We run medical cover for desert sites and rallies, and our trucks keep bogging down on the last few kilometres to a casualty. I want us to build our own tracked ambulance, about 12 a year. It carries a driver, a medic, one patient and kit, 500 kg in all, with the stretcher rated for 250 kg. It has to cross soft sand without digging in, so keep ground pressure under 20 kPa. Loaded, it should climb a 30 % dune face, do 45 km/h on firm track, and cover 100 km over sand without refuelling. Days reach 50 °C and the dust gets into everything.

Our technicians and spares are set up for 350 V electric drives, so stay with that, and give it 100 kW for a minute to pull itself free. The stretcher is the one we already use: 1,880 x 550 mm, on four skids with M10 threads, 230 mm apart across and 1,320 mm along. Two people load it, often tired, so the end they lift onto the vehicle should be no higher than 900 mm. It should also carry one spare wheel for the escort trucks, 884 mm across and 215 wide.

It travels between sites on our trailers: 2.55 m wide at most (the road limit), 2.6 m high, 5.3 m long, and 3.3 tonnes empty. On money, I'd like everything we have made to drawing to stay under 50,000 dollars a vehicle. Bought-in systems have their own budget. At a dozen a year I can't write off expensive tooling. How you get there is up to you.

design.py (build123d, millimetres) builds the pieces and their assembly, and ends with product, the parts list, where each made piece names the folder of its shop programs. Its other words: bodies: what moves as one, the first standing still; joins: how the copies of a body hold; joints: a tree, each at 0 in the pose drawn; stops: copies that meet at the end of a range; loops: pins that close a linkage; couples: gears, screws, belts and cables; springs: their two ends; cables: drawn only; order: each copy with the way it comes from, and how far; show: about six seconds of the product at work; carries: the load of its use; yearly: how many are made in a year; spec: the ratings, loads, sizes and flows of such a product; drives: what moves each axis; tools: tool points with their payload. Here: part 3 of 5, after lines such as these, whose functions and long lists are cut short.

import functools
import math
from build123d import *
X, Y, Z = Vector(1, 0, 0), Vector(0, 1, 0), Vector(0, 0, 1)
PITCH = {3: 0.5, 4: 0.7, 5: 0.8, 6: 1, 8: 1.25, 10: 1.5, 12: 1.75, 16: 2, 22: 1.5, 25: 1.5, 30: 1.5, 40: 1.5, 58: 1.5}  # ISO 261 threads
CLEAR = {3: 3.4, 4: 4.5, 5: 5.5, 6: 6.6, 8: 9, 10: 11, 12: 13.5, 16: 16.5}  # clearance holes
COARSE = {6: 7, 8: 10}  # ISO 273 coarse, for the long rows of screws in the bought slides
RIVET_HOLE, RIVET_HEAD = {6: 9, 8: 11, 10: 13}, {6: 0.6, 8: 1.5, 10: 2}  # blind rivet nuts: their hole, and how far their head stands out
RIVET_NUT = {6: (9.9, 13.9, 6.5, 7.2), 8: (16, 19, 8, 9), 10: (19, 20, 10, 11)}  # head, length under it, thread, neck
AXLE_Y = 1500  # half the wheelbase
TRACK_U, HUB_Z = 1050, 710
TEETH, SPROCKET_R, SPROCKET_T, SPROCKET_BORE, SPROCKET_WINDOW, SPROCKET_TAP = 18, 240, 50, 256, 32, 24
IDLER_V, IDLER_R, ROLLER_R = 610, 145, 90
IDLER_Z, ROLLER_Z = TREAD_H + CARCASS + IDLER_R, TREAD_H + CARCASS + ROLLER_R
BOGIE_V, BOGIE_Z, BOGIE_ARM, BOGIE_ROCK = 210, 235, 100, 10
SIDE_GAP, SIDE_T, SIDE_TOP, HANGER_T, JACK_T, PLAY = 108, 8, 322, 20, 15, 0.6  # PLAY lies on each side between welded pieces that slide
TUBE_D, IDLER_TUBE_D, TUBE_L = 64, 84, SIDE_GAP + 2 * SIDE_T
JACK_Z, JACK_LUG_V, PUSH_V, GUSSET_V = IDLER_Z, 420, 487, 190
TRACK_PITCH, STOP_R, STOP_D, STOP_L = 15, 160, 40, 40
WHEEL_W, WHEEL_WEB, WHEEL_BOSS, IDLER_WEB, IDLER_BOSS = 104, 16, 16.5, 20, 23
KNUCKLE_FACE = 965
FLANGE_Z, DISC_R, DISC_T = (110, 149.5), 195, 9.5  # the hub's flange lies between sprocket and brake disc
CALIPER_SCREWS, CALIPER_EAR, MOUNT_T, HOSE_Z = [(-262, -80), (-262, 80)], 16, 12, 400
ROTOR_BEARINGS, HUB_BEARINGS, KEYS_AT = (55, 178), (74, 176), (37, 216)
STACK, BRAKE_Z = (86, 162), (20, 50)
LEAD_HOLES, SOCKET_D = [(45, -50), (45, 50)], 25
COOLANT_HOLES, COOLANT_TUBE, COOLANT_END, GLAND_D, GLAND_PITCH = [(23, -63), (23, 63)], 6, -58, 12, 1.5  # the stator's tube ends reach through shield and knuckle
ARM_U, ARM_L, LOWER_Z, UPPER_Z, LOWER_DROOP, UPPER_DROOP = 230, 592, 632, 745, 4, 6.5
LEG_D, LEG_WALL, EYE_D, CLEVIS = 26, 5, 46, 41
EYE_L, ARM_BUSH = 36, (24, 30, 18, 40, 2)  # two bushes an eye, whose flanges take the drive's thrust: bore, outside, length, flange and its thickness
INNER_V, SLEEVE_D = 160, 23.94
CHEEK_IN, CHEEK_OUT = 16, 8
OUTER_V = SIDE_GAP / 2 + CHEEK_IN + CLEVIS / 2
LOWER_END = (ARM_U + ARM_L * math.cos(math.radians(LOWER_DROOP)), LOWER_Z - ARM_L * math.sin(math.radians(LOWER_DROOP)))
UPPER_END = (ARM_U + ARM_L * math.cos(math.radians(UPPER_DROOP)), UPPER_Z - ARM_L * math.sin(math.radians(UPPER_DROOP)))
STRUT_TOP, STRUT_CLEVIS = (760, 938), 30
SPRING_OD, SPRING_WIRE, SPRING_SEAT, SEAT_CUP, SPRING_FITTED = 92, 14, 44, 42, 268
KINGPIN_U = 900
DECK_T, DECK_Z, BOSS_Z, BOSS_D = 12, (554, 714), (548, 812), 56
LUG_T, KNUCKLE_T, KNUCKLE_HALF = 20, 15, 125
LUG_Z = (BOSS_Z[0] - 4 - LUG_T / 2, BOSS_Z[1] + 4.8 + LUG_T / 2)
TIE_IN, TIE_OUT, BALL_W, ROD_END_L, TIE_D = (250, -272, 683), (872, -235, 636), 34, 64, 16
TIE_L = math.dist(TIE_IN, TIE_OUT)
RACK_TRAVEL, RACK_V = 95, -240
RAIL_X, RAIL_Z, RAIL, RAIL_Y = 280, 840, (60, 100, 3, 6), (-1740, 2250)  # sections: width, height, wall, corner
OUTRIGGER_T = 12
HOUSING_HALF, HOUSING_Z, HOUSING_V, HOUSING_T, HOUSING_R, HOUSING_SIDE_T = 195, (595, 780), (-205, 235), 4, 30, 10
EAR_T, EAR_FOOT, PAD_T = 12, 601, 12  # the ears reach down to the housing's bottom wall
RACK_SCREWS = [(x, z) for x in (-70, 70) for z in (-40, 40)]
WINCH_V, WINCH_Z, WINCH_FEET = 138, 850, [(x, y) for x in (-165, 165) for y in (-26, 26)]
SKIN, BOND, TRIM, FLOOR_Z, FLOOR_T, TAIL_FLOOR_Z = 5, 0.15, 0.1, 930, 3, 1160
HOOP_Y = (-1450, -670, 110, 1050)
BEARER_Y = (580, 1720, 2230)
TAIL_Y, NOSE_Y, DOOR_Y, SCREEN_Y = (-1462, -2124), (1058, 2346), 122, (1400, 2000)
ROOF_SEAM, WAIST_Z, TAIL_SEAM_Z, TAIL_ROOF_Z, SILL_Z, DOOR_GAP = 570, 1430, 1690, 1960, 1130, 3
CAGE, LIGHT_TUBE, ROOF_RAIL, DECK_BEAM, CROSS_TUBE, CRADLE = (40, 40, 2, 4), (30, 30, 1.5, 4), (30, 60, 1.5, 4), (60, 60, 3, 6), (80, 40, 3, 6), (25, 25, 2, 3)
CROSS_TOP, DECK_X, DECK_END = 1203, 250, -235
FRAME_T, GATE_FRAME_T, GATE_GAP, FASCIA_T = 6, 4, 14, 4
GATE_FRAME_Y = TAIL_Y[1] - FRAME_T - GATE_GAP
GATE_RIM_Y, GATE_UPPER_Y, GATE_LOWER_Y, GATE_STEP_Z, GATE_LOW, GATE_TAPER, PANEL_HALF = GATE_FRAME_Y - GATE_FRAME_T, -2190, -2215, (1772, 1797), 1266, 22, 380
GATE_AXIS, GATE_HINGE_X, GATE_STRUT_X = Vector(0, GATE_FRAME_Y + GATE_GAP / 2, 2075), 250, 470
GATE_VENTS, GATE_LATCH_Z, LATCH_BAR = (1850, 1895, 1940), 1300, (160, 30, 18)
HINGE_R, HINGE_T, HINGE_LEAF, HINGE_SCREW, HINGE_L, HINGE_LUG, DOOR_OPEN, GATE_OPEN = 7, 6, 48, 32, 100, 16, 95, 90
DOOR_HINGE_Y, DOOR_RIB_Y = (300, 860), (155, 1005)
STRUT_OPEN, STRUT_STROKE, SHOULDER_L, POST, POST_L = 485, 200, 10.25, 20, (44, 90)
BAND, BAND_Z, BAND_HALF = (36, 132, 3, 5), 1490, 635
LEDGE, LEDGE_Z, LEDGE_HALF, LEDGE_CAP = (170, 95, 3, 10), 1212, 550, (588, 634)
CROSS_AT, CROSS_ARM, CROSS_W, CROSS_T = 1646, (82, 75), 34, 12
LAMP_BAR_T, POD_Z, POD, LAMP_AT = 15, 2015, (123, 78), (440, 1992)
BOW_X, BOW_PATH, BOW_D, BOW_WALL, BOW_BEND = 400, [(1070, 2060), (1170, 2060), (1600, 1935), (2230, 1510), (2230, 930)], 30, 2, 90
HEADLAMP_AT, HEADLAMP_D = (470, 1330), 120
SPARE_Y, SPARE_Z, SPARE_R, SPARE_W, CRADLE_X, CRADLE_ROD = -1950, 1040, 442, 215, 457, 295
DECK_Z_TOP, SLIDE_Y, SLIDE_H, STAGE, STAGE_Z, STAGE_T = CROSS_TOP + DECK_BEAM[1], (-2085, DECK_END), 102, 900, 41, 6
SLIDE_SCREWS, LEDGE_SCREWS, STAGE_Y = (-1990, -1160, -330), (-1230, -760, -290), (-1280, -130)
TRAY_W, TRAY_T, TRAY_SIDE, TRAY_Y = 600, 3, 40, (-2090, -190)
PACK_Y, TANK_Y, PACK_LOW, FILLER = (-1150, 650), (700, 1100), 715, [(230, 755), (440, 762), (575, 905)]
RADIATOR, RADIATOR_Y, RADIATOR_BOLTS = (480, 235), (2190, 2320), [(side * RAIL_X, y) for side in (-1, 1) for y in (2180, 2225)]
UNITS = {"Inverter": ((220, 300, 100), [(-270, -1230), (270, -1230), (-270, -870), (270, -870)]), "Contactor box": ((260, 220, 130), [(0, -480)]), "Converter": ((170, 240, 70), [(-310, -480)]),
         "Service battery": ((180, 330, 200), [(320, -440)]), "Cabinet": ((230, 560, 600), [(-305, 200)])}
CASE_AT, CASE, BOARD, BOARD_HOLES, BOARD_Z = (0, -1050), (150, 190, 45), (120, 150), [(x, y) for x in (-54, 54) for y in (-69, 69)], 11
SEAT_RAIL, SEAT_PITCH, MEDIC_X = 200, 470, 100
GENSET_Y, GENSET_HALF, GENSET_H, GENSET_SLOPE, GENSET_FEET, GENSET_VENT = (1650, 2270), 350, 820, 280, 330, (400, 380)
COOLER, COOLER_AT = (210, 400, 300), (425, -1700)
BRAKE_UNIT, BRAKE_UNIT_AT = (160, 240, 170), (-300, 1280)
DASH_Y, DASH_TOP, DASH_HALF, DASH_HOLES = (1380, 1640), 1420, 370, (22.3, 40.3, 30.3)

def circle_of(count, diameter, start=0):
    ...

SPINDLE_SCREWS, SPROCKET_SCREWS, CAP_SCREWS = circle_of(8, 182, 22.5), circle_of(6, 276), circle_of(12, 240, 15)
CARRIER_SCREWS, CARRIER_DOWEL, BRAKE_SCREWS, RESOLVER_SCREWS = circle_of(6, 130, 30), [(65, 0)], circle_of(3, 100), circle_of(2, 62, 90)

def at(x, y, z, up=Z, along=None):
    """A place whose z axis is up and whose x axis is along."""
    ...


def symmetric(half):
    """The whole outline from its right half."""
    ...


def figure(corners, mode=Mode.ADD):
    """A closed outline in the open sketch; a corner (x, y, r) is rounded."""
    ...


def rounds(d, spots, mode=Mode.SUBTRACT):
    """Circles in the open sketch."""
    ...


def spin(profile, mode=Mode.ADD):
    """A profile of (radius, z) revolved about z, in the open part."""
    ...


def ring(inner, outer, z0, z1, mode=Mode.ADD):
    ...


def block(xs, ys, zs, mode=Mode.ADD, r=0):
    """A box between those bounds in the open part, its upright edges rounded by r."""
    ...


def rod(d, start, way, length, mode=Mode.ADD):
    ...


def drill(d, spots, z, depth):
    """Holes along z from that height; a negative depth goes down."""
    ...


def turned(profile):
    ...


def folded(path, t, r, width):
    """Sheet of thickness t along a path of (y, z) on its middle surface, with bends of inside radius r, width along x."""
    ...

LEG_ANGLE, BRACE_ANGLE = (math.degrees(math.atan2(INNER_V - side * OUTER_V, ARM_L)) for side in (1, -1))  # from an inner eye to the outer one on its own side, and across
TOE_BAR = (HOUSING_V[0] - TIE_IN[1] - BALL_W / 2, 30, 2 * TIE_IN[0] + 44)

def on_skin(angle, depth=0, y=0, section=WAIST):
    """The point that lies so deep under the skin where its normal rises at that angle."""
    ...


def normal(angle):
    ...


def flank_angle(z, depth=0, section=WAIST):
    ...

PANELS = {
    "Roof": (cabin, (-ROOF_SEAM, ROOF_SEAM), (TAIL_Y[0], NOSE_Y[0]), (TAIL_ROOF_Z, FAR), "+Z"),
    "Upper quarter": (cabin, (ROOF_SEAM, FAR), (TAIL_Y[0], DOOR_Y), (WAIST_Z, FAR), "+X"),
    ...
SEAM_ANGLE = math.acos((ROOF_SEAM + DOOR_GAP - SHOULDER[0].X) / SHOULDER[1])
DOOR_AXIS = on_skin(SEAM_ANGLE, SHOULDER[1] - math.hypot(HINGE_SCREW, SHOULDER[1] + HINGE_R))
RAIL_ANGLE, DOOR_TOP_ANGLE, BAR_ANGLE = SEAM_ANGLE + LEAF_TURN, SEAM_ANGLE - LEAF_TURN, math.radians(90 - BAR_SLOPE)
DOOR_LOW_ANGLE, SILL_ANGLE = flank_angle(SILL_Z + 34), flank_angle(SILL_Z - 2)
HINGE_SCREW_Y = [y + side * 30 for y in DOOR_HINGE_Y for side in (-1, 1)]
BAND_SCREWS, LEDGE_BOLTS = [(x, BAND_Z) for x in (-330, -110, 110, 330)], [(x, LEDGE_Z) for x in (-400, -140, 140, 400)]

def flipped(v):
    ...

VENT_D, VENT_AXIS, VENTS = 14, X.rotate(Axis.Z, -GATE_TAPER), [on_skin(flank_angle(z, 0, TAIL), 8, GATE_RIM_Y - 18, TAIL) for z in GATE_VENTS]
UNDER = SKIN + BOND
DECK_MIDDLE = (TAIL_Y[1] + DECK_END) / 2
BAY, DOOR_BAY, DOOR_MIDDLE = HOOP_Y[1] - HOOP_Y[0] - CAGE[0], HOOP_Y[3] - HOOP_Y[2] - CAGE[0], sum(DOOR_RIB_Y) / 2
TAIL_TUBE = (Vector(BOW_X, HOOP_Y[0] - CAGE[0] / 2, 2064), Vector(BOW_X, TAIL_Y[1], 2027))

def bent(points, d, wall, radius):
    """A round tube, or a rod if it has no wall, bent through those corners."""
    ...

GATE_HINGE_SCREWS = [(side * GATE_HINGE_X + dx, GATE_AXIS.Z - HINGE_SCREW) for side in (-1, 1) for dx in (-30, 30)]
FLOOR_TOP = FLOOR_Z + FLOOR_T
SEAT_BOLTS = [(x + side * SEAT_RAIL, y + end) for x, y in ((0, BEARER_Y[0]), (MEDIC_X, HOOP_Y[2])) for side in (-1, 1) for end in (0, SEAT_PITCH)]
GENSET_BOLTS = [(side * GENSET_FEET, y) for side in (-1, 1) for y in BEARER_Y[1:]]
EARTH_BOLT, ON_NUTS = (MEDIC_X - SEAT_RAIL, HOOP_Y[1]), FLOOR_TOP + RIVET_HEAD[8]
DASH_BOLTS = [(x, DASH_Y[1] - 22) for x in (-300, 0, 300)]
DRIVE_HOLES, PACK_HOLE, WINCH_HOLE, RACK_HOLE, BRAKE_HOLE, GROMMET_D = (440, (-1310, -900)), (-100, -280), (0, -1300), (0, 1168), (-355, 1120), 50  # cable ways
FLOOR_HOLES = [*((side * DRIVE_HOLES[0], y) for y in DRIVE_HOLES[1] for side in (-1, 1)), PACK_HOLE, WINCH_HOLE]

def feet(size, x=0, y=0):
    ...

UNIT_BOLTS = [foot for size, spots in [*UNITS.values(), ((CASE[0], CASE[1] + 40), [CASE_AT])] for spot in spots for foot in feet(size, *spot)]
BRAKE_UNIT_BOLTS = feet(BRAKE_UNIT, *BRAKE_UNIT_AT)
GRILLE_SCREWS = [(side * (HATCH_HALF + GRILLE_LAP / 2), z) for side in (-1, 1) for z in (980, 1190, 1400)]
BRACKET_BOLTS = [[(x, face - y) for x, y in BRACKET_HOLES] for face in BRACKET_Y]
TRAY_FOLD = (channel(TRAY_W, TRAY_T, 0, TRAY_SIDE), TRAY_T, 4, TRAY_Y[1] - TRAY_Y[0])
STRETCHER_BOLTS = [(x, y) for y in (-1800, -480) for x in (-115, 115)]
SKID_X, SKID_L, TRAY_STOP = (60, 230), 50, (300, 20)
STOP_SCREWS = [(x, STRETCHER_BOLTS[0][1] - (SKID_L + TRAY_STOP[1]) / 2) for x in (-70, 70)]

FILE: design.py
def make_tray():
    """x along the vehicle."""
    middle = sum(TRAY_Y) / 2
    with BuildPart() as tray:
        add(folded(*TRAY_FOLD))
        for d, spots in ((CLEAR[6], BRACKET_BOLTS[1]), (COARSE[8], [(side * DECK_X, y) for side in (-1, 1) for y in SLIDE_SCREWS]), (CLEAR[10], STRETCHER_BOLTS), (CLEAR[8], STOP_SCREWS)):
            drill(d, [(y - middle, x) for x, y in spots], 0, TRAY_T)
    return tray.part


def make_tray_stop():
    """The stretcher's rear skids drop in ahead of it, so that it stays on the tilted tray."""
    length, side = TRAY_STOP
    with BuildPart() as bar:
        Box(length, side, side)
        drill(8, [(x, 0) for x, _ in STOP_SCREWS], -side / 2, side)
    return bar.part


def make_stretcher():
    """x along the vehicle: a 550 wide frame on four skids, with its mattress and pillow."""
    middle = sum(TRAY_Y) / 2
    with BuildPart() as stretcher:
        block((-940, 940), (-275, 275), (60, 120), r=90)
        fillet(stretcher.edges().group_by(Axis.Z)[-1], 25)
        block((620, 880), (-170, 170), (119, 165), r=60)
        block((-940, 940), (-275, 275), (30, 60), r=90)
        for x, y in STRETCHER_BOLTS:
            block((y - middle - SKID_L / 2, y - middle + SKID_L / 2), [math.copysign(edge, x) for edge in SKID_X], (0, 30))
        drill(10, [(y - middle, x) for x, y in STRETCHER_BOLTS], 0, 25)
    return stretcher.part


def make_star_knob():
    with BuildPart() as knob:
        with BuildSketch(Plane.XY.offset(17)) as star:
            Circle(25)
            rounds(15, circle_of(7, 56))
            fillet(star.vertices(), 3)
        extrude(amount=17)
        spin([(0, -20), (4.1, -20), (5, -19.1), (5, 0), (9, 0), (9, 17), (0, 17)])
    return knob.part


# ================================================================ Power, control and seats
def pack_bolts(ys):
    count = 2 + (ys[1] - ys[0]) // 600
    return [(side * RAIL_X, ys[0] + 60 + k * (ys[1] - ys[0] - 120) / (count - 1)) for side in (-1, 1) for k in range(count)]


def slung(ys):
    """A case that hangs between and under the rails."""
    under = RAIL_Z - RAIL[1] / 2 - RIVET_HEAD[10]
    with BuildPart() as case:
        with BuildSketch(Plane.XZ.offset(-ys[0])):
            figure(symmetric([(250, PACK_LOW, 20), (310, under - 30, 8), (310, under), (245, under), (245, 885, 10)]))
        extrude(amount=ys[0] - ys[1])
        drill(CLEAR[10], pack_bolts(ys), under, -20)
        drill(22, pack_bolts(ys), under - 20, -60)
    return case.part


def make_traction_battery():
    return slung(PACK_Y)


def make_fuel_tank():
    neck = [(x, sum(TANK_Y) / 2, z) for x, z in FILLER]
    with BuildPart() as tank:
        add([slung(TANK_Y), bent(neck, 44, 0, 70)])
        rod(62, neck[-1], Vector(neck[-1]) - Vector(neck[-2]), 22)  # filler cap
    return tank.part


def make_motor_cooler():
    """It hangs between the rails' front ends and blows rearward."""
    under, half, top = RAIL_Z - RAIL[1] / 2 - RIVET_HEAD[10], RADIATOR[0] / 2, RAIL_Z + RAIL[1] / 2 - 5
    with BuildPart() as cooler:
        block((-half, half), RADIATOR_Y, (top - RADIATOR[1], top), r=10)
        for side in (-1, 1):
            block((side * (half - 20), side * (RAIL_X + RAIL[0] / 2)), (RADIATOR_BOLTS[0][1] - 20, RAIL_Y[1]), (under - 20, under), r=8)
            rod(190, (side * 105, RADIATOR_Y[0], top - RADIATOR[1] / 2), Y, 8, Mode.SUBTRACT)  # fan
        rod(44, (half - 30, RADIATOR_Y[1], top - 30), Y, 15)  # filler cap
        drill(CLEAR[10], RADIATOR_BOLTS, under, -20)
    return cooler.part


def housed(size, fins=0):
    """A unit's case on a base with four screw holes."""
    w, l, h = size
    with BuildPart() as unit:
        block((-w / 2, w / 2), (-l / 2, l / 2), (0, 5), r=6)
        block((-w / 2, w / 2), (20 - l / 2, l / 2 - 20), (5, h - fins), r=10)
        for x in range(20 - w // 2, w // 2 - 15, 15) if fins else ():
            block((x - 2, x + 2), (30 - l / 2, l / 2 - 30), (h - fins, h))
        drill(CLEAR[6], feet(size), 0, 5)
    return unit.part


def make_inverter():
    return housed(UNITS["Inverter"][0], 25)


def make_contactor_box():
    return housed(UNITS["Contactor box"][0])


def make_converter():
    return housed(UNITS["Converter"][0], 15)


def make_service_battery():
    return housed(UNITS["Service battery"][0])


def make_cabinet():
    w, l, h = UNITS["Cabinet"][0]
    with BuildPart() as cabinet:
        add(housed((w, l, h)))
        for z in range(30, h - 100, 140):
            block((w / 2, w / 2 + 6), (40 - l / 2, l / 2 - 40), (z, z + 125))  # drawers
    return cabinet.part


def make_generator():
    """It breathes through the grille; cooling air and exhaust leave through the floor. With dash and seats unscrewed, it goes out by a door."""
    y0, y1 = GENSET_Y
    x, y, middle = GENSET_VENT[0] / 2, GENSET_VENT[1] / 2, sum(BEARER_Y[1:]) / 2
    with BuildPart() as genset:
        with BuildSketch(Plane.YZ):
            figure([(y0, 0), (y1, 0), (y1, GENSET_H - GENSET_SLOPE, 20), (y1 - GENSET_SLOPE, GENSET_H, 20), (y0, GENSET_H, 20)])
        extrude(amount=GENSET_HALF, both=True)
        for bolt_x, bolt_y in GENSET_BOLTS:
            block((bolt_x - 25, bolt_x + 25), (bolt_y - 20, bolt_y + 20), (10, GENSET_H), Mode.SUBTRACT)  # for the key
        block((-GENSET_HALF, GENSET_HALF), (y1, NOSE_Y[1] + FASCIA_T), (20, 485))  # radiator, fan and cowl
        block((-x - 20, x + 20), (middle - y - 20, middle + y + 20), (-RIVET_HEAD[8], 0), r=40)  # gasket
        block((-x, x), (middle - y, middle + y), (-RIVET_HEAD[8], 0), Mode.SUBTRACT, 20)
        drill(CLEAR[8], GENSET_BOLTS, 0, 10)
    return genset.part


def make_air_conditioner():
    return housed(COOLER)


def make_brake_unit():
    with BuildPart() as unit:
        add(housed(BRAKE_UNIT))
        rod(50, (0, 40, BRAKE_UNIT[2]), Z, 15)  # reservoir cap
    return unit.part


def make_earth_terminal():
    with BuildPart() as terminal:
        ring(0, 7, 0, 2)
        block((-7, 7), (0, 15), (0, 2))
        rod(9, (0, 13, 4.5), Y, 14)
        rod(7, (0, 14, 4.5), Y, 13, Mode.SUBTRACT)
        drill(8.4, [(0, 0)], 0, 2)
    return terminal.part


def make_seat():
    """It faces +y from its rear screws."""
    with BuildPart() as part:
        with BuildSketch(Plane.YZ):
            figure([(60, 60, 20), (470, 90, 20), (490, 200, 40), (215, 165, 40), (120, 700, 40), (105, 930, 35), (20, 930, 35), (20, 680, 60)])
        extrude(amount=175, both=True)
        with BuildSketch(Plane.YZ):
            figure([(70, 62, 20), (455, 92, 20), (470, 240, 40), (280, 240, 60), (170, 690, 40), (30, 680, 20)])
        bolsters = extrude(amount=230, both=True, mode=Mode.PRIVATE)
        add(bolsters - Solid.make_box(350, 600, 1000, Plane((-175, 0, 0))))
        for x in (-SEAT_RAIL, SEAT_RAIL):
            block((x - 16, x + 16), (-14, SEAT_PITCH + 14), (0, 8))
            block((x - 16, x + 16), (90, SEAT_PITCH - 60), (8, 110))
        drill(CLEAR[8], [(x, y) for x in (-SEAT_RAIL, SEAT_RAIL) for y in (0, SEAT_PITCH)], 0, 8)
    return part.part


DASH_CONTROLS = {"stop": (-250, 1470), "stick": (220, 1470), "screen": (0, 1540)}
DASH_FOLD = ([(DASH_Y[1] - 42, FLOOR_TOP + FLOOR_T / 2), (DASH_Y[1], FLOOR_TOP + FLOOR_T / 2), (DASH_Y[1], DASH_TOP - FLOOR_T / 2), (DASH_Y[0], DASH_TOP - FLOOR_T / 2), (DASH_Y[0], DASH_TOP - 40)], FLOOR_T, 4, 2 * DASH_HALF)


def make_dash():
    with BuildPart() as dash:
        add(folded(*DASH_FOLD))
        drill(CLEAR[6], DASH_BOLTS, FLOOR_TOP, FLOOR_T)
        for d, spot in zip(DASH_HOLES, DASH_CONTROLS.values()):
            drill(d, [spot], DASH_TOP, -FLOOR_T)
    return dash.part


def make_stop_button():
    return turned([(0, -47), (10.5, -47), (10.5, -14), (11, -14), (11, 0), (14.75, 0), (14.75, 11), (10, 11), (10, 20), (20, 22), (20, 30), (14, 37), (0, 39)])


def make_joystick():
    return turned([(0, -45), (20, -45), (20, 0), (38, 0), (38, 6), (26, 30), (9, 48), (9, 70), (17, 85), (19, 140), (12, 155), (0, 158)])


def make_display():
    with BuildPart() as display:
        spin([(0, -20), (15, -20), (15, 0), (35, 0), (35, 8), (14, 14), (14, 50), (0, 50)])
        with Locations(Pos(0, 8, 125) * Rot(-15, 0, 0)):
            Box(280, 30, 170)
    return display.part


def panel_nut(d):
    with BuildPart() as nut:
        with BuildSketch():
            RegularPolygon(d / 2 + 4, 6, major_radius=False)
            Circle(d / 2, mode=Mode.SUBTRACT)
        extrude(amount=6)
    return nut.part


LID_SCREWS = [(sx * (CASE[0] / 2 - 7), sy * (CASE[1] / 2 - 7)) for sx in (-1, 1) for sy in (-1, 1)]


def make_controller_case():
    w, l, h = CASE
    with BuildPart() as case:
        block((-w / 2, w / 2), (-l / 2 - 20, l / 2 + 20), (0, 5), r=6)
        block((-w / 2, w / 2), (-l / 2, l / 2), (5, h), r=6)
        block((3 - w / 2, w / 2 - 3), (3 - l / 2, l / 2 - 3), (3, h), Mode.SUBTRACT, 3)
        for spots, d, top in ((BOARD_HOLES, 7, BOARD_Z), (LID_SCREWS, 10, h)):
            for x, y in spots:
                rod(d, (x, y, 3), Z, top - 3)
            drill(2.3, spots, top, -9)
        drill(CLEAR[6], feet((w, l + 40)), 0, 5)
        for side in (-1, 1):
            block((side * (w / 2 - 5), side * (w / 2 + 1)), (-62, 62), (BOARD_Z, BOARD_Z + 17), Mode.SUBTRACT)  # the plugs pass here
    return case.part


def make_controller_lid():
    with BuildPart() as lid:
        block((-CASE[0] / 2, CASE[0] / 2), (-CASE[1] / 2, CASE[1] / 2), (0, FLOOR_T), r=6)
        drill(CLEAR[3], LID_SCREWS, 0, FLOOR_T)
    return lid.part


def make_controller_board():
    with BuildPart() as board:
        block((-BOARD[0] / 2, BOARD[0] / 2), (-BOARD[1] / 2, BOARD[1] / 2), (0, 1.6))
        drill(3.2, BOARD_HOLES, 0, 1.6)
    return board.part


def make_tapping_screw():
    return turned([(0, -9.5), (1.45, -7.5), (1.45, 0), (2.8, 0), (2.8, 1.4), (1.6, 2.4), (0, 2.4)])


# ================================================================ The parts list: what each piece is, which body carries it, and where its copies lie
STEEL, SHAFT_STEEL, ALLOY, SHEET_ALLOY = "structural steel S355", "alloy steel 42CrMo4", "aluminium 6061-T6", "aluminium 5052-H32"
BLACK, FRAME_GREY, ORANGE, YELLOW, BRIGHT = "#1e1e1e paint", "#35332f paint", "#f79a3e paint", "#f9b53a paint", "polished steel"
CORNERS = {"rear left": (-1, -1), "rear right": (1, -1), "front left": (-1, 1), "front right": (1, 1)}
PIECES, PLACES, CARRIED = {}, {}, {}


def listed(name, entry, on, places):
    on = [on] if isinstance(on, str) else on
    PIECES[name], PLACES[name] = entry, places
    for k, copy in enumerate(every(name)):
        CARRIED.setdefault(on[k * len(on) // len(places)], []).append(copy)


def made(name, material, finish, on, places, **more):
    listed(name, {"folder": name.lower().replace(" ", "_"), "material": material, "finish": finish, **more}, on, places)


def bought(name, what, on, places, material=None, finish=None, grams=None, **more):
    listed(name, {"bought": what, **({"material": material, "finish": finish, "grams": grams} if material else {}), **more}, on, places)


def every(*names):
    return [f"{name}-{k + 1}" for name in names for k in range(len(PLACES[name]))]


def thread(d, start, end, male=False):
    return {"male": male, "d": d, "pitch": PITCH[d], "from": list(start), "to": list(end)}


def rivet_nuts(name, d, kind, on, places):
    _, length, threaded, _ = RIVET_NUT[d]
    bought(name, f"blind rivet nut M{d}, {kind}, steel", on, places, "zinc steel", "zinc steel", 2 * d - 8.6, threads=[thread(d, (0, 0, threaded - length), (0, 0, -length))])


def mirrored(place, sx, sy, flat=False):
    """The place on another side, for a piece that is symmetric about its own xz plane, or about xy if it is flat."""
    plane = Plane(place)
    origin, along, up = (Vector(sx * v.X, sy * v.Y, v.Z) for v in (plane.origin, plane.x_dir, plane.z_dir))
    return Plane(origin, along, -up if flat and sx * sy < 0 else up).location


def corners(*places, flat=False):
    return [mirrored(Pos(0, AXLE_Y, 0) * p, sx, sy, flat) for sx, sy in CORNERS.values() for p in places]


def axles(*places, flat=False):
    return [mirrored(Pos(0, AXLE_Y, 0) * p, 1, sy, flat) for sy in (-1, 1) for p in places]


def sides(*places, flat=False):
    return [mirrored(p, sx, 1, flat) for sx in (-1, 1) for p in places]


def each(*bodies):
    return [body if body == "chassis" else f"{corner} {body}" for corner in CORNERS for body in bodies]


def lengthwise(u):
    """For a plate that stands along the track, drawn as (v, z)."""
    return at(u, 0, 0, X, Y)


def crosswise(v, u=0):
    """For a plate that stands across the vehicle, drawn as (u, z)."""
    return at(u, v, 0, -Y)


def on_hub(z, spots=((0, 0),), way=1):
    return [at(KNUCKLE_FACE + z, y, HUB_Z + x, X * way) for x, y in spots]


# ---- Chassis
HOUSING_MIDDLE = (0, sum(HOUSING_V) / 2, sum(HOUSING_Z) / 2)
EAR_V = [side * (INNER_V + way * (CLEVIS + EAR_T) / 2) for side in (-1, 1) for way in (-1, 1)]
RACK_AT, WINCH_Y = Vector(0, AXLE_Y + RACK_V, TIE_IN[2]), -AXLE_Y - HOUSING_MIDDLE[1] - WINCH_V
made("Rail", STEEL, FRAME_GREY, "chassis", [at(x, sum(RAIL_Y) / 2, RAIL_Z, Y) for x in (-RAIL_X, RAIL_X)])
made("Outrigger", STEEL, FRAME_GREY, "chassis", axles(*[crosswise(side * (STRUT_CLEVIS + OUTRIGGER_T) / 2) for side in (-1, 1)], flat=True))
made("Housing half", STEEL, FRAME_GREY, "chassis", axles(at(*HOUSING_MIDDLE), at(*HOUSING_MIDDLE, -Z)))
made("Housing side", STEEL, FRAME_GREY, "chassis", corners(at(HOUSING_HALF - HOUSING_SIDE_T / 2, *HOUSING_MIDDLE[1:], X, Y)))
made("Pivot ear", STEEL, FRAME_GREY, "chassis", corners(*[crosswise(v) for v in EAR_V], flat=True))
made("Rack pad", STEEL, FRAME_GREY, "chassis", [at(0, AXLE_Y + HOUSING_V[0] - PAD_T / 2, TIE_IN[2], -Y)])
made("Winch pad", STEEL, FRAME_GREY, "chassis", [Pos(0, WINCH_Y, HOUSING_Z[1] - HOUSING_T - PAD_T / 2)])
made("Toe bar", STEEL, FRAME_GREY, "chassis", [at(0, -AXLE_Y - HOUSING_V[0] + TOE_BAR[0] / 2, TIE_IN[2], Y)])

# ---- Wishbones, uprights and coil-overs
ARMS = [Pos(ARM_U, 0, z) * Rot(0, droop, 0) for z, droop in ((LOWER_Z, LOWER_DROOP), (UPPER_Z, UPPER_DROOP))]
EYES = [arm * at(x, side * v, 0, Y) for arm in ARMS for x, v in ((0, INNER_V), (ARM_L, OUTER_V)) for side in (-1, 1)]
STRUT = at(LOWER_END[0], 0, LOWER_END[1], (STRUT_TOP[0] - LOWER_END[0], 0, STRUT_TOP[1] - LOWER_END[1]))
UPRIGHT_HALF = OUTER_V + CLEVIS / 2 + CHEEK_OUT
BOTH_ARMS = each("lower arm", "upper arm")
made("Arm leg", STEEL, "zinc steel", BOTH_ARMS, corners(*[arm * at(0, side * INNER_V, 0, Z * side, X.rotate(Axis.Z, -side * LEG_ANGLE)) for arm in ARMS for side in (-1, 1)], flat=True))
made("Arm eye", STEEL, "zinc steel", BOTH_ARMS, corners(*EYES))
made("Arm web", STEEL, "zinc steel", BOTH_ARMS, corners(*ARMS))
bought("Arm bush", "flanged bronze bush 24 x 30 x 18, flange 40 x 2, graphite plugged", BOTH_ARMS, corners(*[eye * Rot(turn, 0, 0) * Pos(0, 0, EYE_L / 2) for eye in EYES for turn in (180, 0)]), "bronze", "bronze", 50)
made("Short sleeve", "steel C45", "steel", each(*["chassis", "chassis", "upright", "upright"] * 2), corners(*EYES))
made("Strut sleeve", "steel C45", "steel", "chassis", corners(at(STRUT_TOP[0], 0, STRUT_TOP[1], Y)))
bought("Pivot bolt", "ISO4017 M16x90", "chassis", corners(*[at(ARM_U, side * (INNER_V + CLEVIS / 2 + EAR_T), z, Y * side) for z in (LOWER_Z, UPPER_Z) for side in (-1, 1)]))
bought("Pivot nut", "ISO7040 M16", "chassis", corners(*[at(ARM_U, side * (INNER_V - CLEVIS / 2 - EAR_T), z, Y * -side) for z in (LOWER_Z, UPPER_Z) for side in (-1, 1)]))
made("Inner cheek", STEEL, BLACK, each("upright"), corners(*[crosswise(side * (SIDE_GAP + CHEEK_IN) / 2, KINGPIN_U) for side in (-1, 1)], flat=True))
made("Outer cheek", STEEL, BLACK, each("upright"), corners(*[crosswise(side * (UPRIGHT_HALF - CHEEK_OUT / 2), KINGPIN_U) for side in (-1, 1)], flat=True))
made("Upright deck", STEEL, BLACK, each("upright"), corners(*[at(KINGPIN_U, 0, z) for z in DECK_Z]))
made("Kingpin boss", STEEL, BLACK, each("upright"), corners(at(KINGPIN_U, 0, BOSS_Z[0])))
bought("Kingpin bush", "flanged sintered bush 30 x 38 x 30, flange 46 x 4", each("upright"), corners(at(KINGPIN_U, 0, BOSS_Z[0], -Z), at(KINGPIN_U, 0, BOSS_Z[1])), "sintered bronze", "bronze", 100)
bought("Lower through bolt", "ISO4762 M16x260", each("upright"), corners(at(LOWER_END[0], -UPRIGHT_HALF, LOWER_END[1], -Y)))
bought("Lower through nut", "ISO7040 M16", each("upright"), corners(at(LOWER_END[0], UPRIGHT_HALF, LOWER_END[1], Y)))
bought("Upper bolt", "ISO4017 M16x65", each("upright"), corners(*[at(UPPER_END[0], side * UPRIGHT_HALF, UPPER_END[1], Y * side) for side in (-1, 1)]))
DAMPER = "coil-over damper, 52 mm body, 110 mm stroke, with spring seats, lined eyes, a rebound buffer inside and a bump stop of 80 Shore A"
bought("Damper body", DAMPER, each("damper"), corners(STRUT), "aluminium", "#f2a22c paint", 2300)
bought("Damper rod", DAMPER, each("damper rod"), corners(STRUT), "steel", "#f2a22c paint", 1100, threads=[thread(58, (0, 0, SPRING_SEAT + SPRING_FITTED - 8), (0, 0, SPRING_SEAT + SPRING_FITTED + 8), True)])
bought("Bump stop", DAMPER, each("damper rod"), corners(STRUT), "polyurethane rubber", "black rubber", 60)
bought("Spring retainer", "threaded spring collar M58 x 1.5 for 64 mm springs, with locking screw", each("damper rod"), corners(STRUT * Pos(0, 0, SPRING_SEAT + SPRING_FITTED)), "aluminium", "#f2a22c paint", 110, threads=[thread(58, (0, 0, -8), (0, 0, 8))])
made("Coil spring", "spring steel", "#f2a22c paint", "chassis", corners(STRUT * Pos(0, 0, SPRING_SEAT)))
bought("Strut bolt", "ISO4017 M16x80", "chassis", corners(at(STRUT_TOP[0], STRUT_CLEVIS / 2 + OUTRIGGER_T, STRUT_TOP[1], Y)))
bought("Strut nut", "ISO7040 M16", "chassis", corners(at(STRUT_TOP[0], -STRUT_CLEVIS / 2 - OUTRIGGER_T, STRUT_TOP[1], -Y)))

# ---- Knuckles and steering
FLANGE_BOLT = dict(what="hex flange bolt M16 x 25, class 10.9, DIN 6921, with thread-locking patch", material="steel", finish="zinc steel", grams=95, threads=[thread(16, (0, 0, 0), (0, 0, -25), True)])
TIE_WAY = (Vector(TIE_OUT) - Vector(TIE_IN)).normalized()
made("Knuckle plate", STEEL, BLACK, each("knuckle"), corners(*on_hub(-KNUCKLE_T / 2)))
made("Knuckle lug", STEEL, BLACK, each("knuckle"), corners(*[at(KINGPIN_U, 0, z) for z in LUG_Z]))
made("Steering arm", STEEL, BLACK, each("knuckle"), corners(at(KINGPIN_U, 0, TIE_OUT[2] - (BALL_W + LUG_T) / 2), flat=True))
made("Kingpin", SHAFT_STEEL, "steel", each("knuckle"), corners(at(KINGPIN_U, 0, LUG_Z[1] + LUG_T / 2)))
bought("Kingpin bolt", on=each("knuckle"), places=corners(at(KINGPIN_U, 0, LUG_Z[0] - LUG_T / 2, -Z)), **FLANGE_BOLT)
made("Pitch stop", STEEL, BLACK, each("knuckle"), corners(*on_hub(-KNUCKLE_T, [(-STOP_R, 0)])))
ROD_END = "rod end M16, female, bore 16, high-misalignment ball, 28 kN"
bought("Rod end", ROD_END, each("tie rod"), corners(at(*TIE_IN, Z.cross(TIE_WAY), TIE_WAY), at(*TIE_OUT, TIE_WAY.cross(Z.cross(TIE_WAY)), -TIE_WAY)), "steel", "zinc steel", 170, threads=[thread(16, (ROD_END_L, 0, 0), (ROD_END_L - 30, 0, 0))])
BALL_BODIES = [body for corner in CORNERS for body in ("rack" if "front" in corner else "chassis", f"{corner} knuckle")]
bought("Rod end ball", ROD_END, BALL_BODIES, corners(at(*TIE_IN, -Y), at(*TIE_OUT)), "bearing steel", "chrome", 70)
bought("Ball bolt", "ISO4017 M16x50", BALL_BODIES, corners(at(*(Vector(TIE_IN) - Y * BALL_W / 2), -Y), at(*(Vector(TIE_OUT) + Z * BALL_W / 2))))
made("Tie rod", "stainless steel 304", BRIGHT, each("tie rod"), corners(at(*(Vector(TIE_IN) + TIE_WAY * TIE_L / 2), TIE_WAY)))
bought("Tie rod nut", "ISO4035 M16", each("tie rod"), corners(at(*(Vector(TIE_IN) + TIE_WAY * ROD_END_L), TIE_WAY), at(*(Vector(TIE_OUT) - TIE_WAY * ROD_END_L), -TIE_WAY)))
RACK = "electric steering rack actuator with servo motor, 24 V 750 W, 9 kN, 200 mm travel, with driver and position sensor"
bought("Rack housing", RACK, "chassis", [Pos(RACK_AT)], "aluminium", "grey paint", 9500)
bought("Rack bar", RACK, "rack", [Pos(RACK_AT)], "steel", "chrome", 2900, threads=[thread(16, (x, -15, 0), (x, 15, 0)) for x in (-TIE_IN[0], TIE_IN[0])])
bought("Rack screw", "ISO4762 M10x20", "chassis", [at(x, AXLE_Y + HOUSING_V[0] - PAD_T - 10, TIE_IN[2] + z, -Y) for x, z in RACK_SCREWS])

# ---- Hub drives
FIXED, SPINS, TURNS, ON_AXIS = each("knuckle"), each("rotor"), each("hub"), corners(*on_hub(0))
MOTOR = "frameless permanent-magnet motor 160 x 76, 350 V, 14000 rpm, 10 kW continuous, 25 kW for a minute, 40 N m rated, 100 N m peak, with water jacket, 6 mm tube ends and thermistor"
BRAKE = "spring-applied high-speed brake 40 N m, 24 V 25 W, bore 20, with friction flange"
REDUCER = "two-stage planetary reducer 25:1, 3 kN m, fixed carrier and turning ring, ground gears for 14000 rpm in, sealed oil bath with filling plug"
RESOLVER, BIG_BEARING = "frameless resolver size 21, bore 12", "ball bearing 61836, 180 x 225 x 22"
CONNECTOR = "keyed circular connector IP67, M25 x 1.5, for three phases of 600 V 75 A, 180 A peak, or 12 signal poles"
made("Spindle", "steel C45", "steel", FIXED, ON_AXIS)
made("End shield", ALLOY, "aluminium", FIXED, ON_AXIS)
bought("Spindle screw", "ISO4762 M12x40", FIXED, corners(*on_hub(-KNUCKLE_T, SPINDLE_SCREWS, -1)))
bought("Motor stator", MOTOR, FIXED, ON_AXIS, "laminated steel and copper", "copper", 8200)
bought("Motor rotor", MOTOR, SPINS, ON_AXIS, "laminated steel and magnets", "nickel", 3600)
made("Rotor shaft", SHAFT_STEEL, "steel", SPINS, ON_AXIS)
bought("Key", "parallel key DIN 6885 A 6 x 6 x 28", SPINS, corners(*[p for z in KEYS_AT for p in on_hub(z)]), "steel", "steel", 8)
bought("Rotor bearing outer", "BEARING 6205", FIXED, corners(*[p for z in ROTOR_BEARINGS for p in on_hub(z)]))  # with shields (2Z), C3 play and high-speed grease

bought("Rotor bearing inner", "BEARING 6205", SPINS, PLACES["Rotor bearing outer"])
bought("Wave washer", "split wave spring that clings in a bearing seat of 52, 0.4 thick, 130 N at a height of 2.4", FIXED, corners(*on_hub(ROTOR_BEARINGS[1] + 15)), "spring steel", "bright steel", 1.8, flexible=True)
bought("Brake body", BRAKE, FIXED, ON_AXIS, "steel", "zinc steel", 1800, threads=[thread(4, (x, y, BRAKE_Z[0]), (x, y, BRAKE_Z[0] + 12)) for x, y in RESOLVER_SCREWS])
bought("Brake disc", BRAKE, SPINS, ON_AXIS, "steel with linings", "black linings", 260)
bought("Brake screw", "ISO4762 M6x45", FIXED, corners(*on_hub(BRAKE_Z[0], BRAKE_SCREWS, -1)))
bought("Resolver stator", RESOLVER, FIXED, ON_AXIS, "steel and copper", "steel", 140)
bought("Resolver rotor", RESOLVER, SPINS, ON_AXIS, "steel and copper", "copper", 35)
bought("Resolver screw", "ISO4762 M4x10", FIXED, corners(*on_hub(17, RESOLVER_SCREWS, -1)))
made("Hub", ALLOY, "black anodised aluminium", TURNS, ON_AXIS)
bought("Hub bearing outer", BIG_BEARING, TURNS, corners(*[p for z in HUB_BEARINGS for p in on_hub(z)]), "bearing steel", "ground steel", 1150)
bought("Hub bearing inner", BIG_BEARING, FIXED, PLACES["Hub bearing outer"], "bearing steel", "ground steel", 850)
made("Hub spacer", "steel C45", "steel", FIXED, ON_AXIS)
bought("Hub seal", "rotary shaft seal 190 x 225 x 12, FKM", TURNS, corners(*on_hub(58)), "rubber", "black rubber", 210)
bought("Reducer carrier", REDUCER, FIXED, ON_AXIS, "steel", "steel", 10500)
bought("Reducer ring", REDUCER, TURNS, ON_AXIS, "steel", "blackened steel", 10800)
bought("Reducer sun", REDUCER, SPINS, ON_AXIS, "steel", "steel", 150)
bought("Carrier screw", "ISO4762 M12x60", FIXED, corners(*on_hub(240, CARRIER_SCREWS)))
bought("Carrier dowel", "ISO2338 10x30", FIXED, corners(*on_hub(182, CARRIER_DOWEL)))
made("Hub cap", ALLOY, "black anodised aluminium", TURNS, ON_AXIS)
bought("Cap screw", "ISO4762 M8x90", TURNS, corners(*on_hub(276, CAP_SCREWS)))
made("Sprocket", ALLOY, "black anodised aluminium", TURNS, corners(*on_hub(TRACK_U - KNUCKLE_FACE - SPROCKET_T / 2)))
made("Service disc", "steel C45", "steel", TURNS, corners(*on_hub(FLANGE_Z[1])))
bought("Sprocket screw", "ISO4762 M10x70", TURNS, corners(*on_hub(FLANGE_Z[1] + DISC_T, SPROCKET_SCREWS)))
bought("Hub socket", CONNECTOR, FIXED, corners(*on_hub(-KNUCKLE_T, LEAD_HOLES, -1)), "aluminium", "nickel", 45, threads=[thread(SOCKET_D, (0, 0, 0), (0, 0, -KNUCKLE_T), True)])
bought("Hub plug", CONNECTOR, FIXED, PLACES["Hub socket"], "PA6", "black plastic", 50)
bought("Tube gland", "brass cable gland M12 x 1.5, cable 3 to 6.5 mm, IP68", FIXED, corners(*on_hub(-KNUCKLE_T, COOLANT_HOLES, -1)), "brass", "nickel", 15, threads=[{**thread(GLAND_D, (0, 0, 0), (0, 0, -6), True), "pitch": GLAND_PITCH}])

# ---- Track units
FRAME = each("track frame")
AXLE_AT = {"end idler": (IDLER_V, IDLER_Z), "fixed idler": (-IDLER_V, IDLER_Z), **{f"roller {k + 1}": (v + arm, ROLLER_Z) for k, (v, arm) in enumerate((v, arm) for v in (-BOGIE_V, BOGIE_V) for arm in (-BOGIE_ARM, BOGIE_ARM))}}
AXLE_IN = ["carriage", "track frame", "bogie 1", "bogie 1", "bogie 2", "bogie 2"]
BOGIES = each("bogie 1", "bogie 2")


def across_track(spots, out=None):
    """On the belt's middle at each (v, z), or that far to either side of it, facing away."""
    return corners(*[at(TRACK_U + side * (out or 0), v, z, X * side, Y) for v, z in spots for side in ((-1, 1) if out else (1,))])


PIVOTS = [(-BOGIE_V, BOGIE_Z), (BOGIE_V, BOGIE_Z)]
made("Pitch ring", STEEL, BLACK, FRAME, ON_AXIS)
bought("Pitch bush", "flanged bronze bush 200 x 210 x 20, flange 230 x 3, graphite plugged", FRAME, corners(*on_hub(3.2, way=-1), *on_hub(40.8)), "bronze", "bronze", 720)
made("Track hanger", STEEL, BLACK, FRAME, corners(at(TRACK_U - (TUBE_L + HANGER_T) / 2, 0, HUB_Z, X, Y), flat=True))
made("Track side", STEEL, BLACK, FRAME, corners(*[lengthwise(TRACK_U + side * (SIDE_GAP + SIDE_T) / 2) for side in (-1, 1)], flat=True))
made("Track top", STEEL, BLACK, FRAME, corners(at(TRACK_U, 0, SIDE_TOP + SIDE_T / 2, Z, Y)))
made("Track gusset", STEEL, BLACK, FRAME, corners(*[at(TRACK_U - TUBE_L / 2, side * GUSSET_V, SIDE_TOP + SIDE_T, -Y) for side in (-1, 1)], flat=True))
made("Caliper mount", STEEL, BLACK, FRAME, corners(*on_hub(FLANGE_Z[1] + DISC_T - MOUNT_T)))
bought("Caliper", "floating hydraulic brake caliper, piston 38, 120 bar, for a solid disc of 9.5, with sintered pads", FRAME, PLACES["Service disc"], "cast iron", "black paint", 3400)
bought("Caliper screw", "ISO4762 M12x30", FRAME, corners(*on_hub(FLANGE_Z[1] + DISC_T + CALIPER_EAR, CALIPER_SCREWS)))
made("Jack lug", STEEL, BLACK, FRAME, corners(at(TRACK_U, JACK_LUG_V, JACK_Z, -Y), flat=True))
bought("Jack screw", "ISO4017 M16x110", each("jack screw"), corners(at(TRACK_U, JACK_LUG_V - JACK_T / 2 - 0.1, JACK_Z, -Y)))
bought("Jack nut", "ISO4035 M16", each("jack screw"), corners(*[at(TRACK_U, JACK_LUG_V + JACK_T / 2 + gap, JACK_Z, Y) for gap in (0.1, 8.1)]))  # jammed together they are its thrust collar; drawn up against the lug, they lock the setting
made("Slider", STEEL, BLACK, each("carriage"), corners(*[at(TRACK_U + side * ((SIDE_GAP - SIDE_T) / 2 - PLAY), IDLER_V, IDLER_Z, X, Y) for side in (-1, 1)], flat=True))
made("Push plate", STEEL, BLACK, each("carriage"), corners(at(TRACK_U, PUSH_V + LUG_T / 2, JACK_Z, Y)), threads=[thread(16, (0, 0, -LUG_T / 2), (0, 0, LUG_T / 2))])
made("Bogie plate", STEEL, BLACK, BOGIES, corners(*[at(TRACK_U + side * 40, v, z, X, Y) for v, z in PIVOTS for side in (-1, 1)], flat=True))
made("Bogie tube", STEEL, BLACK, BOGIES, across_track(PIVOTS))
bought("Bogie bush", "flanged bronze bush 24 x 30 x 25, flange 38 x 2.8", BOGIES, across_track(PIVOTS, 51), "bronze", "bronze", 65)
made("Long sleeve", "steel C45", "steel", each("track frame", "track frame", "upright"), corners(*[at(TRACK_U, v, z, X) for v, z in PIVOTS], at(LOWER_END[0], 0, LOWER_END[1], Y)))
bought("Bogie bolt", "ISO4017 M16x150", FRAME, corners(*[at(TRACK_U + TUBE_L / 2, v, z, X, Y) for v, z in PIVOTS]))
bought("Bogie nut", "ISO7040 M16", FRAME, corners(*[at(TRACK_U - TUBE_L / 2, v, z, -X, Y) for v, z in PIVOTS]))
IDLERS, ROLLERS, IDLERS_AT, ROLLERS_AT = each(*list(AXLE_AT)[:2]), each(*list(AXLE_AT)[2:]), list(AXLE_AT.values())[:2], list(AXLE_AT.values())[2:]
IDLER_BEARING = "ball bearing 6207-2RS, 35 x 72 x 17"
made("Axle tube", STEEL, BLACK, each(*AXLE_IN[2:]), across_track(ROLLERS_AT))
bought("Wheel bearing outer", "BEARING 6205", each(*AXLE_IN[2:]), across_track(ROLLERS_AT, TUBE_L / 2 - 15))
bought("Wheel bearing inner", "BEARING 6205", ROLLERS, PLACES["Wheel bearing outer"])
made("Axle", SHAFT_STEEL, "steel", ROLLERS, across_track(ROLLERS_AT))
made("Idler", ALLOY, "black anodised aluminium", IDLERS, across_track(IDLERS_AT, TUBE_L / 2))
made("Roller", ALLOY, "black anodised aluminium", ROLLERS, across_track(ROLLERS_AT, TUBE_L / 2))
bought("Wheel bolt", on=ROLLERS, places=across_track(ROLLERS_AT, TUBE_L / 2 + WHEEL_WEB), **FLANGE_BOLT)
made("Idler tube", STEEL, BLACK, each(*AXLE_IN[:2]), across_track(IDLERS_AT))
bought("Idler bearing outer", IDLER_BEARING, each(*AXLE_IN[:2]), across_track(IDLERS_AT, TUBE_L / 2 - 17), "bearing steel", "ground steel", 190)
bought("Idler bearing inner", IDLER_BEARING, IDLERS, PLACES["Idler bearing outer"], "bearing steel", "ground steel", 100)
made("Idler axle", SHAFT_STEEL, "steel", IDLERS, across_track(IDLERS_AT))
bought("Idler bolt", on=IDLERS, places=across_track(IDLERS_AT, TUBE_L / 2 + IDLER_WEB), **FLANGE_BOLT)
bought("Belt", "rubber track belt 400 x 87 x 45, steel cord, chevron tread", FRAME, [Pos(sx * TRACK_U, sy * AXLE_Y, 0) for sx, sy in CORNERS.values()], "rubber", "#2c2c2c rubber", 76000)

# ---- Cage
WHITE, GLAZING, NYLON = "#f4f4f2 paint", "#23262b plastic", "PA12"
DOORS = ["left door", "right door"]


def under_skin(angle, y, depth):
    """For a tube along y with its x out of the skin and its middle that deep."""
    return at(*on_skin(angle, depth, y), Y, normal(angle))


def out_of_skin(angle, y, depth, way=1, along=Y):
    return at(*on_skin(angle, depth, y), normal(angle) * way, along)


def across(y, z):
    return at(0, y, z, X, Z)


def rearward(x, y, z):
    return at(x, y, z, -Y)


TUBE_DEPTH, HEAD_DEPTH = UNDER + 0.3 + LIGHT_TUBE[0] / 2, UNDER + 1 + ROOF_RAIL[0] / 2
BAYS = [(a + b) / 2 for a, b in zip(HOOP_Y, HOOP_Y[1:])]
WAIST_ANGLE = flank_angle(WAIST_Z)
made("Bearer", STEEL, FRAME_GREY, "chassis", [across(y, FLOOR_Z - CAGE[0] / 2) for y in HOOP_Y + BEARER_Y])
made("Handle hoop", STEEL, FRAME_GREY, "chassis", [Pos(0, HOOP_Y[0], 0)])
made("Hoop", STEEL, FRAME_GREY, "chassis", [Pos(0, y, 0) for y in HOOP_Y[1::2]])
made("Bar hoop", STEEL, FRAME_GREY, "chassis", [Pos(0, HOOP_Y[2], 0)])
made("Longeron", STEEL, FRAME_GREY, "chassis", sides(*[under_skin(a, y, TUBE_DEPTH) for y in BAYS[:2] for a in (SEAM_ANGLE, WAIST_ANGLE)]))
made("Door head", STEEL, FRAME_GREY, "chassis", sides(under_skin(RAIL_ANGLE, BAYS[2], HEAD_DEPTH)))
made("Door sill", STEEL, FRAME_GREY, "chassis", sides(under_skin(SILL_ANGLE, BAYS[2], TUBE_DEPTH)))
made("Cross tube", STEEL, FRAME_GREY, "chassis", [across(y, CROSS_TOP - CROSS_TUBE[0] / 2) for y in HOOP_Y[:2]])
made("Spare beam", STEEL, FRAME_GREY, "chassis", [across(SPARE_Y, CROSS_TOP - CAGE[0] / 2)])
made("Deck beam", STEEL, FRAME_GREY, "chassis", [at(x, DECK_MIDDLE, DECK_Z_TOP - DECK_BEAM[1] / 2, Y) for x in (-DECK_X, DECK_X)])
made("Tail tube", STEEL, FRAME_GREY, "chassis", sides(at(*(TAIL_TUBE[0] + TAIL_TUBE[1]) / 2, TAIL_TUBE[1] - TAIL_TUBE[0], Z)))
made("Tail frame", STEEL, BLACK, "chassis", [rearward(0, TAIL_Y[1] - FRAME_T / 2, 0)])
made("Nose bow", STEEL, FRAME_GREY, "chassis", [Pos(x, 0, 0) for x in (-BOW_X, BOW_X)])
made("Side step", "stainless steel 304", BRIGHT, "chassis", sides(Pos(0, HOOP_Y[2] + SEAT_PITCH / 2, 0)))
made("Floor", SHEET_ALLOY, "#55585c paint", "chassis", [Pos(0, 0, FLOOR_Z + FLOOR_T / 2)])
made("Nose floor", SHEET_ALLOY, "#55585c paint", "chassis", PLACES["Floor"])
bought("Clinch nut", "CLINCH M6", "chassis", [at(x, y, FLOOR_Z, -Z) for x, y in UNIT_BOLTS + DASH_BOLTS + BRAKE_UNIT_BOLTS] + [at(x, y, TAIL_FLOOR_Z, -Z) for x, y in feet(COOLER, *COOLER_AT)] + [rearward(x, NOSE_Y[1], z) for x, z in GRILLE_SCREWS])
bought("Grommet", "EPDM membrane grommet, hole 50, panel 3", "chassis", [Pos(x, y, FLOOR_Z) for x, y in [*FLOOR_HOLES, RACK_HOLE, BRAKE_HOLE]], "rubber", "black rubber", 6)  # the skin that its cables pierce is left out
rivet_nuts("Floor nut", 8, "flat head, sheet 3-5.5", "chassis", [Pos(x, y, FLOOR_TOP) for x, y in [*SEAT_BOLTS, EARTH_BOLT, *GENSET_BOLTS]])
made("Tail floor", SHEET_ALLOY, BLACK, "chassis", [Pos(0, 0, TAIL_FLOOR_Z + FLOOR_T / 2)])
made("Bulkhead", SHEET_ALLOY, FRAME_GREY, "chassis", [rearward(0, HOOP_Y[0] - (CAGE[0] + FLOOR_T) / 2, 0)])
made("Fascia", SHEET_ALLOY, BLACK, "chassis", [rearward(0, NOSE_Y[1] + FASCIA_T / 2, 0)])
made("Grille", SHEET_ALLOY, BLACK, "chassis", [rearward(0, NOSE_Y[1] + 1.5 * FASCIA_T, 0)])
bought("Grille screw", "ISO4762 M6x12", "chassis", [at(x, NOSE_Y[1] + 2 * FASCIA_T, z, Y) for x, z in GRILLE_SCREWS])
bought("Headlamp", "round LED headlamp 120, 24 V 30 W", "chassis", sides(at(HEADLAMP_AT[0], NOSE_Y[1] + FASCIA_T, HEADLAMP_AT[1], Y)), "aluminium and polycarbonate", "chrome", 650)

HERE = [Pos(0, 0, 0)]
for name, material, finish in (("Roof", "ABS", BLACK), ("Tail roof", "ABS", BLACK), ("Brow", "ABS", BLACK), ("Windscreen", "PC", GLAZING), ("Bonnet", "ABS", ORANGE)):
    made(name, material, finish, "chassis", HERE)
for name, material, finish in (("upper quarter", "ABS", "#3a3936 paint"), ("upper tail", "ABS", "#3a3936 paint"), ("lower tail", "ABS", "#3a3936 paint"), ("skirt", "ABS", "#e8853a paint"), ("side glass", "PC", GLAZING), ("nose side", "ABS", ORANGE)):
    for side in ("Left", "Right"):
        made(f"{side} {name}", material, finish, "chassis", HERE)


def both_hands(name):
    """A straight panel fits the other side turned round."""
    return [Pos(0, sum(PANELS[name][2]), 0) * Rot(0, 0, 180), Pos(0, 0, 0)]


made("Lower quarter", "ABS", ORANGE, "chassis", both_hands("Lower quarter"))
made("Sill", "ABS", ORANGE, "chassis", both_hands("Sill"))

# ---- Gull-wing doors
made("Door rib", STEEL, FRAME_GREY, DOORS, sides(*[Pos(0, y, 0) for y in DOOR_RIB_Y]))
made("Door rail", STEEL, FRAME_GREY, DOORS, sides(*[under_skin(a, DOOR_MIDDLE, TUBE_DEPTH) for a in (DOOR_TOP_ANGLE, WAIST_ANGLE, DOOR_LOW_ANGLE)]))
bought("Door seal", "hollow EPDM sponge door seal 20 x 15, along the head 20 x 20, self-adhesive", "chassis", sides(Pos(0, DOOR_MIDDLE, 0)), "foam", "black rubber", 300)  # drawn as the shut door squeezes it, 15 to 10 and 20 to 14
made("Door skin", "ABS", ORANGE, DOORS, both_hands("Door skin"))
made("Left door window", "PC", GLAZING, "left door", HERE)
made("Right door window", "PC", GLAZING, "right door", HERE)

# ---- Tailgate
made("Gate frame", STEEL, BLACK, "tailgate", [rearward(0, GATE_FRAME_Y - GATE_FRAME_T / 2, 0)])
made("Gate panel", "ABS", WHITE, "tailgate", HERE)
made("Left gate corner", "ABS", ORANGE, "tailgate", HERE)
made("Right gate corner", "ABS", ORANGE, "tailgate", HERE)
bought("Vent plug", "sintered stainless vent disc 14 x 5, dust-tight", "tailgate", sides(*[at(*spot, VENT_AXIS) for spot in VENTS]), "sintered stainless steel", "steel", 4)
bought("Gate seal", "hollow EPDM sponge door seal 14 x 20, self-adhesive, with a sweep 9.5 high", "chassis", [rearward(0, GATE_AXIS.Y, 0)], "foam", "black rubber", 280)  # drawn as the shut gate squeezes it, 20 to 14 and 9.5 to 6.5
made("Latch bar", STEEL, FRAME_GREY, "tailgate", [at(0, GATE_FRAME_Y + LATCH_BAR[2] / 2, GATE_LATCH_Z, Y)])
BAND_Y = GATE_LOWER_Y - BAND[0] / 2
made("Band", "aluminium 6063-T6", "#202020 paint", "tailgate", [at(0, BAND_Y, BAND_Z, X, Y)])
made("Band cap", SHEET_ALLOY, "polished aluminium", "tailgate", sides(at(BAND_HALF, BAND_Y, BAND_Z, X, Y)))
made("Band strap", SHEET_ALLOY, "aluminium", "tailgate", [at(0, GATE_LOWER_Y + SKIN, BAND_Z, Y)])
bought("Band screw", "ISO4762 M6x25", "tailgate", [at(x, GATE_LOWER_Y + SKIN + STAGE_T, z, Y) for x, z in BAND_SCREWS])
made("Red cross", "acrylic", "#a3161c plastic", "tailgate", [rearward(0, GATE_LOWER_Y, CROSS_AT)])
LAMP_BAR_Y = GATE_UPPER_Y - BOND
made("Lamp bar", "acrylic", YELLOW, "tailgate", [rearward(0, LAMP_BAR_Y, 0)])
for side, sx in (("Left", -1), ("Right", 1)):
    made(f"{side} tail lens", "acrylic", "#e8171c plastic", "tailgate", [rearward(sx * LAMP_AT[0], LAMP_BAR_Y - LAMP_BAR_T, LAMP_AT[1])])
made("Lamp board", "FR4", "white", "tailgate", [at(sx * LAMP_AT[0], GATE_UPPER_Y, LAMP_AT[1], -Y, X * sx) for sx in (-1, 1)])
made("Antenna pod", NYLON, YELLOW, "tailgate", [rearward(0, LAMP_BAR_Y - LAMP_BAR_T, POD_Z)])
bought("Antenna", "satellite navigation and messaging antenna, 90 mm puck", "tailgate", PLACES["Antenna pod"], "ABS", "white plastic", 140)

# ---- Hinges, gas struts and latches of doors and tailgate
LIDS = [*DOORS, "tailgate"]
HINGE, GAS, LATCH = "stainless butt hinge 100 x 96 x 6, tapped M6", "gas strut, 18 tube, 8 rod, 8.1 eyes, 485 long, stroke 200", "rotary latch, opened by a gear motor 24 V 1 A or by hand from inside, shut by its spring"
HINGE_THREADS = [thread(6, (HINGE_SCREW, -HINGE_R, z), (HINGE_SCREW, HINGE_T - HINGE_R, z)) for z in (-30, 30)]


def door_leaves(angle, way):
    """On the doors' seams, lying on the skin at that angle."""
    leaves = [(turn(DOOR_AXIS + Y * y), turn(normal(angle + way * math.pi / 2)), turn(normal(angle))) for turn in (flipped, Vector) for y in DOOR_HINGE_Y]
    return [at(*origin, along.cross(up), along) for origin, along, up in leaves]


def gate_leaves(seat):
    return [at(*(GATE_AXIS + X * x), Z.cross(seat), -Z) for x in (-GATE_HINGE_X, GATE_HINGE_X)]


for name, opening, on, places in (("Roof leaf", DOOR_OPEN, "chassis", door_leaves(RAIL_ANGLE, 1)), ("Door leaf", DOOR_OPEN, DOORS, door_leaves(DOOR_TOP_ANGLE, -1)), ("Frame leaf", GATE_OPEN, "chassis", gate_leaves(Y)), ("Gate leaf", GATE_OPEN, "tailgate", gate_leaves(-Y))):
    bought(name, f"{HINGE}, stop at {opening} degrees", on, places, "stainless steel", BLACK, 180, threads=HINGE_THREADS)
bought("Door hinge screw", "ISO4762 M6x14", ["chassis", "left door", "chassis", "right door"], sides(*[out_of_skin(a, y, depth - LIGHT_TUBE[0] / 2 + LIGHT_TUBE[2], -1) for a, depth in ((RAIL_ANGLE, HEAD_DEPTH), (DOOR_TOP_ANGLE, TUBE_DEPTH)) for y in HINGE_SCREW_Y]))
bought("Frame hinge screw", "ISO4762 M6x12", "chassis", [at(x, TAIL_Y[1], z, Y) for x, z in GATE_HINGE_SCREWS])
bought("Gate hinge screw", "ISO4762 M6x10", "tailgate", [rearward(x, GATE_RIM_Y, z) for x, z in GATE_HINGE_SCREWS])
POST_Y, DOOR_POST_ANGLE, HOOP_POST_ANGLE = DOOR_RIB_Y[1] + LIGHT_TUBE[0] / 2 - POST_L[0], math.radians(50), math.radians(-0.1)
FIXED_POSTS = sides(at(*on_skin(HOOP_POST_ANGLE, UNDER + CAGE[0] + POST / 2 + 0.05, POST_Y), -Y, normal(HOOP_POST_ANGLE))) + sides(at(GATE_STRUT_X + SHOULDER_L / 2, TAIL_Y[1] + POST / 2, GATE_AXIS.Z - 452, -X))
MOVING_POSTS = sides(at(*on_skin(DOOR_POST_ANGLE, UNDER + LIGHT_TUBE[0] + POST / 2 + 0.17, POST_Y), -Y, normal(DOOR_POST_ANGLE))) + sides(at(GATE_STRUT_X + SHOULDER_L / 2, GATE_FRAME_Y + POST / 2, GATE_AXIS.Z - 150, -X))
STRUT_LIDS, STRUT_NAMES = [*LIDS, "tailgate"], ["left door strut", "right door strut", "left gate strut", "right gate strut"]
STRUT_ENDS = [[(post * Pos(0, 0, SHOULDER_L / 2)).position for post in posts] for posts in zip(FIXED_POSTS, MOVING_POSTS)]
STRUT_PINS = [Y, Y, X, X]
made("Long post", STEEL, FRAME_GREY, "chassis", FIXED_POSTS)
made("Short post", STEEL, FRAME_GREY, STRUT_LIDS, MOVING_POSTS)
for name, newtons, pair in (("Door", 700, slice(2)), ("Gate", 500, slice(2, 4))):  # rod down, so that oil wets the seal
    bought(f"{name} gas tube", f"{GAS}, {newtons} N", [strut + " tube" for strut in STRUT_NAMES[pair]], [at(*b, a - b, STRUT_PINS[pair][0].cross(a - b)) for a, b in STRUT_ENDS[pair]], "steel", "black paint", 158)
    bought(f"{name} gas rod", f"{GAS}, {newtons} N", STRUT_NAMES[pair], [at(*a, a - b, STRUT_PINS[pair][0].cross(a - b)) for a, b in STRUT_ENDS[pair]], "steel", "chrome", 115)
bought("Strut screw", "shoulder screw ISO 7379 8 x 10, M6", ["chassis"] * 4 + STRUT_LIDS, FIXED_POSTS + MOVING_POSTS, "steel", "blackened steel", 11, threads=[thread(6, (0, 0, 0), (0, 0, -11), True)])

LATCHES = [at(*turn(on_skin(DOOR_LOW_ANGLE, TUBE_DEPTH + LIGHT_TUBE[0] / 2 + RIVET_HEAD[6], DOOR_MIDDLE)), turn(-normal(DOOR_LOW_ANGLE)), Y * -sx) for sx, turn in ((-1, flipped), (1, Vector))] + [at(0, GATE_FRAME_Y + LATCH_BAR[2], GATE_LATCH_Z, Y, -X)]
bought("Latch case", LATCH, LIDS, LATCHES, "zinc", "zinc steel", 380)
bought("Latch pawl", LATCH, [lid + " latch" for lid in LIDS], LATCHES, "steel", "zinc steel", 45)
LATCH_SCREWS = [latch * Pos(x, 0, 8) for latch in LATCHES for x in (-68, 68)]
bought("Door latch screw", "ISO4762 M6x25", DOORS, LATCH_SCREWS[:4])
bought("Gate latch screw", "ISO4762 M6x20", "tailgate", LATCH_SCREWS[4:])

# ---- Trim and lamps on the body
LEDGE_Y = TAIL_Y[1] - FRAME_T - RIVET_HEAD[6] - LEDGE[0] / 2
made("Ledge", "aluminium 6063-T6", "#f08c4c paint", "chassis", [at(0, LEDGE_Y, LEDGE_Z, X, Y)])
made("Ledge cap", NYLON, "#e6e6e6 paint", "chassis", sides(at(LEDGE_HALF, LEDGE_Y, LEDGE_Z, X, Z)))
bought("Ledge screw", "ISO4762 M6x20", "chassis", [at(x, TAIL_Y[1], z, Y) for x, z in LEDGE_BOLTS])
rivet_nuts("Trim nut", 6, "reduced head, sheet 0.5-3", ["chassis"] * 2 + ["tailgate"] * 2 + DOORS, [*(at(x, LEDGE_Y + LEDGE[0] / 2, z, Y) for x, z in LEDGE_BOLTS), *(at(x, BAND_Y + BAND[0] / 2, z, Y) for x, z in BAND_SCREWS),
                                                                                                     *(latch * Pos(x, 0, -RIVET_HEAD[6]) for latch in LATCHES[:2] for x in (-68, 68))])
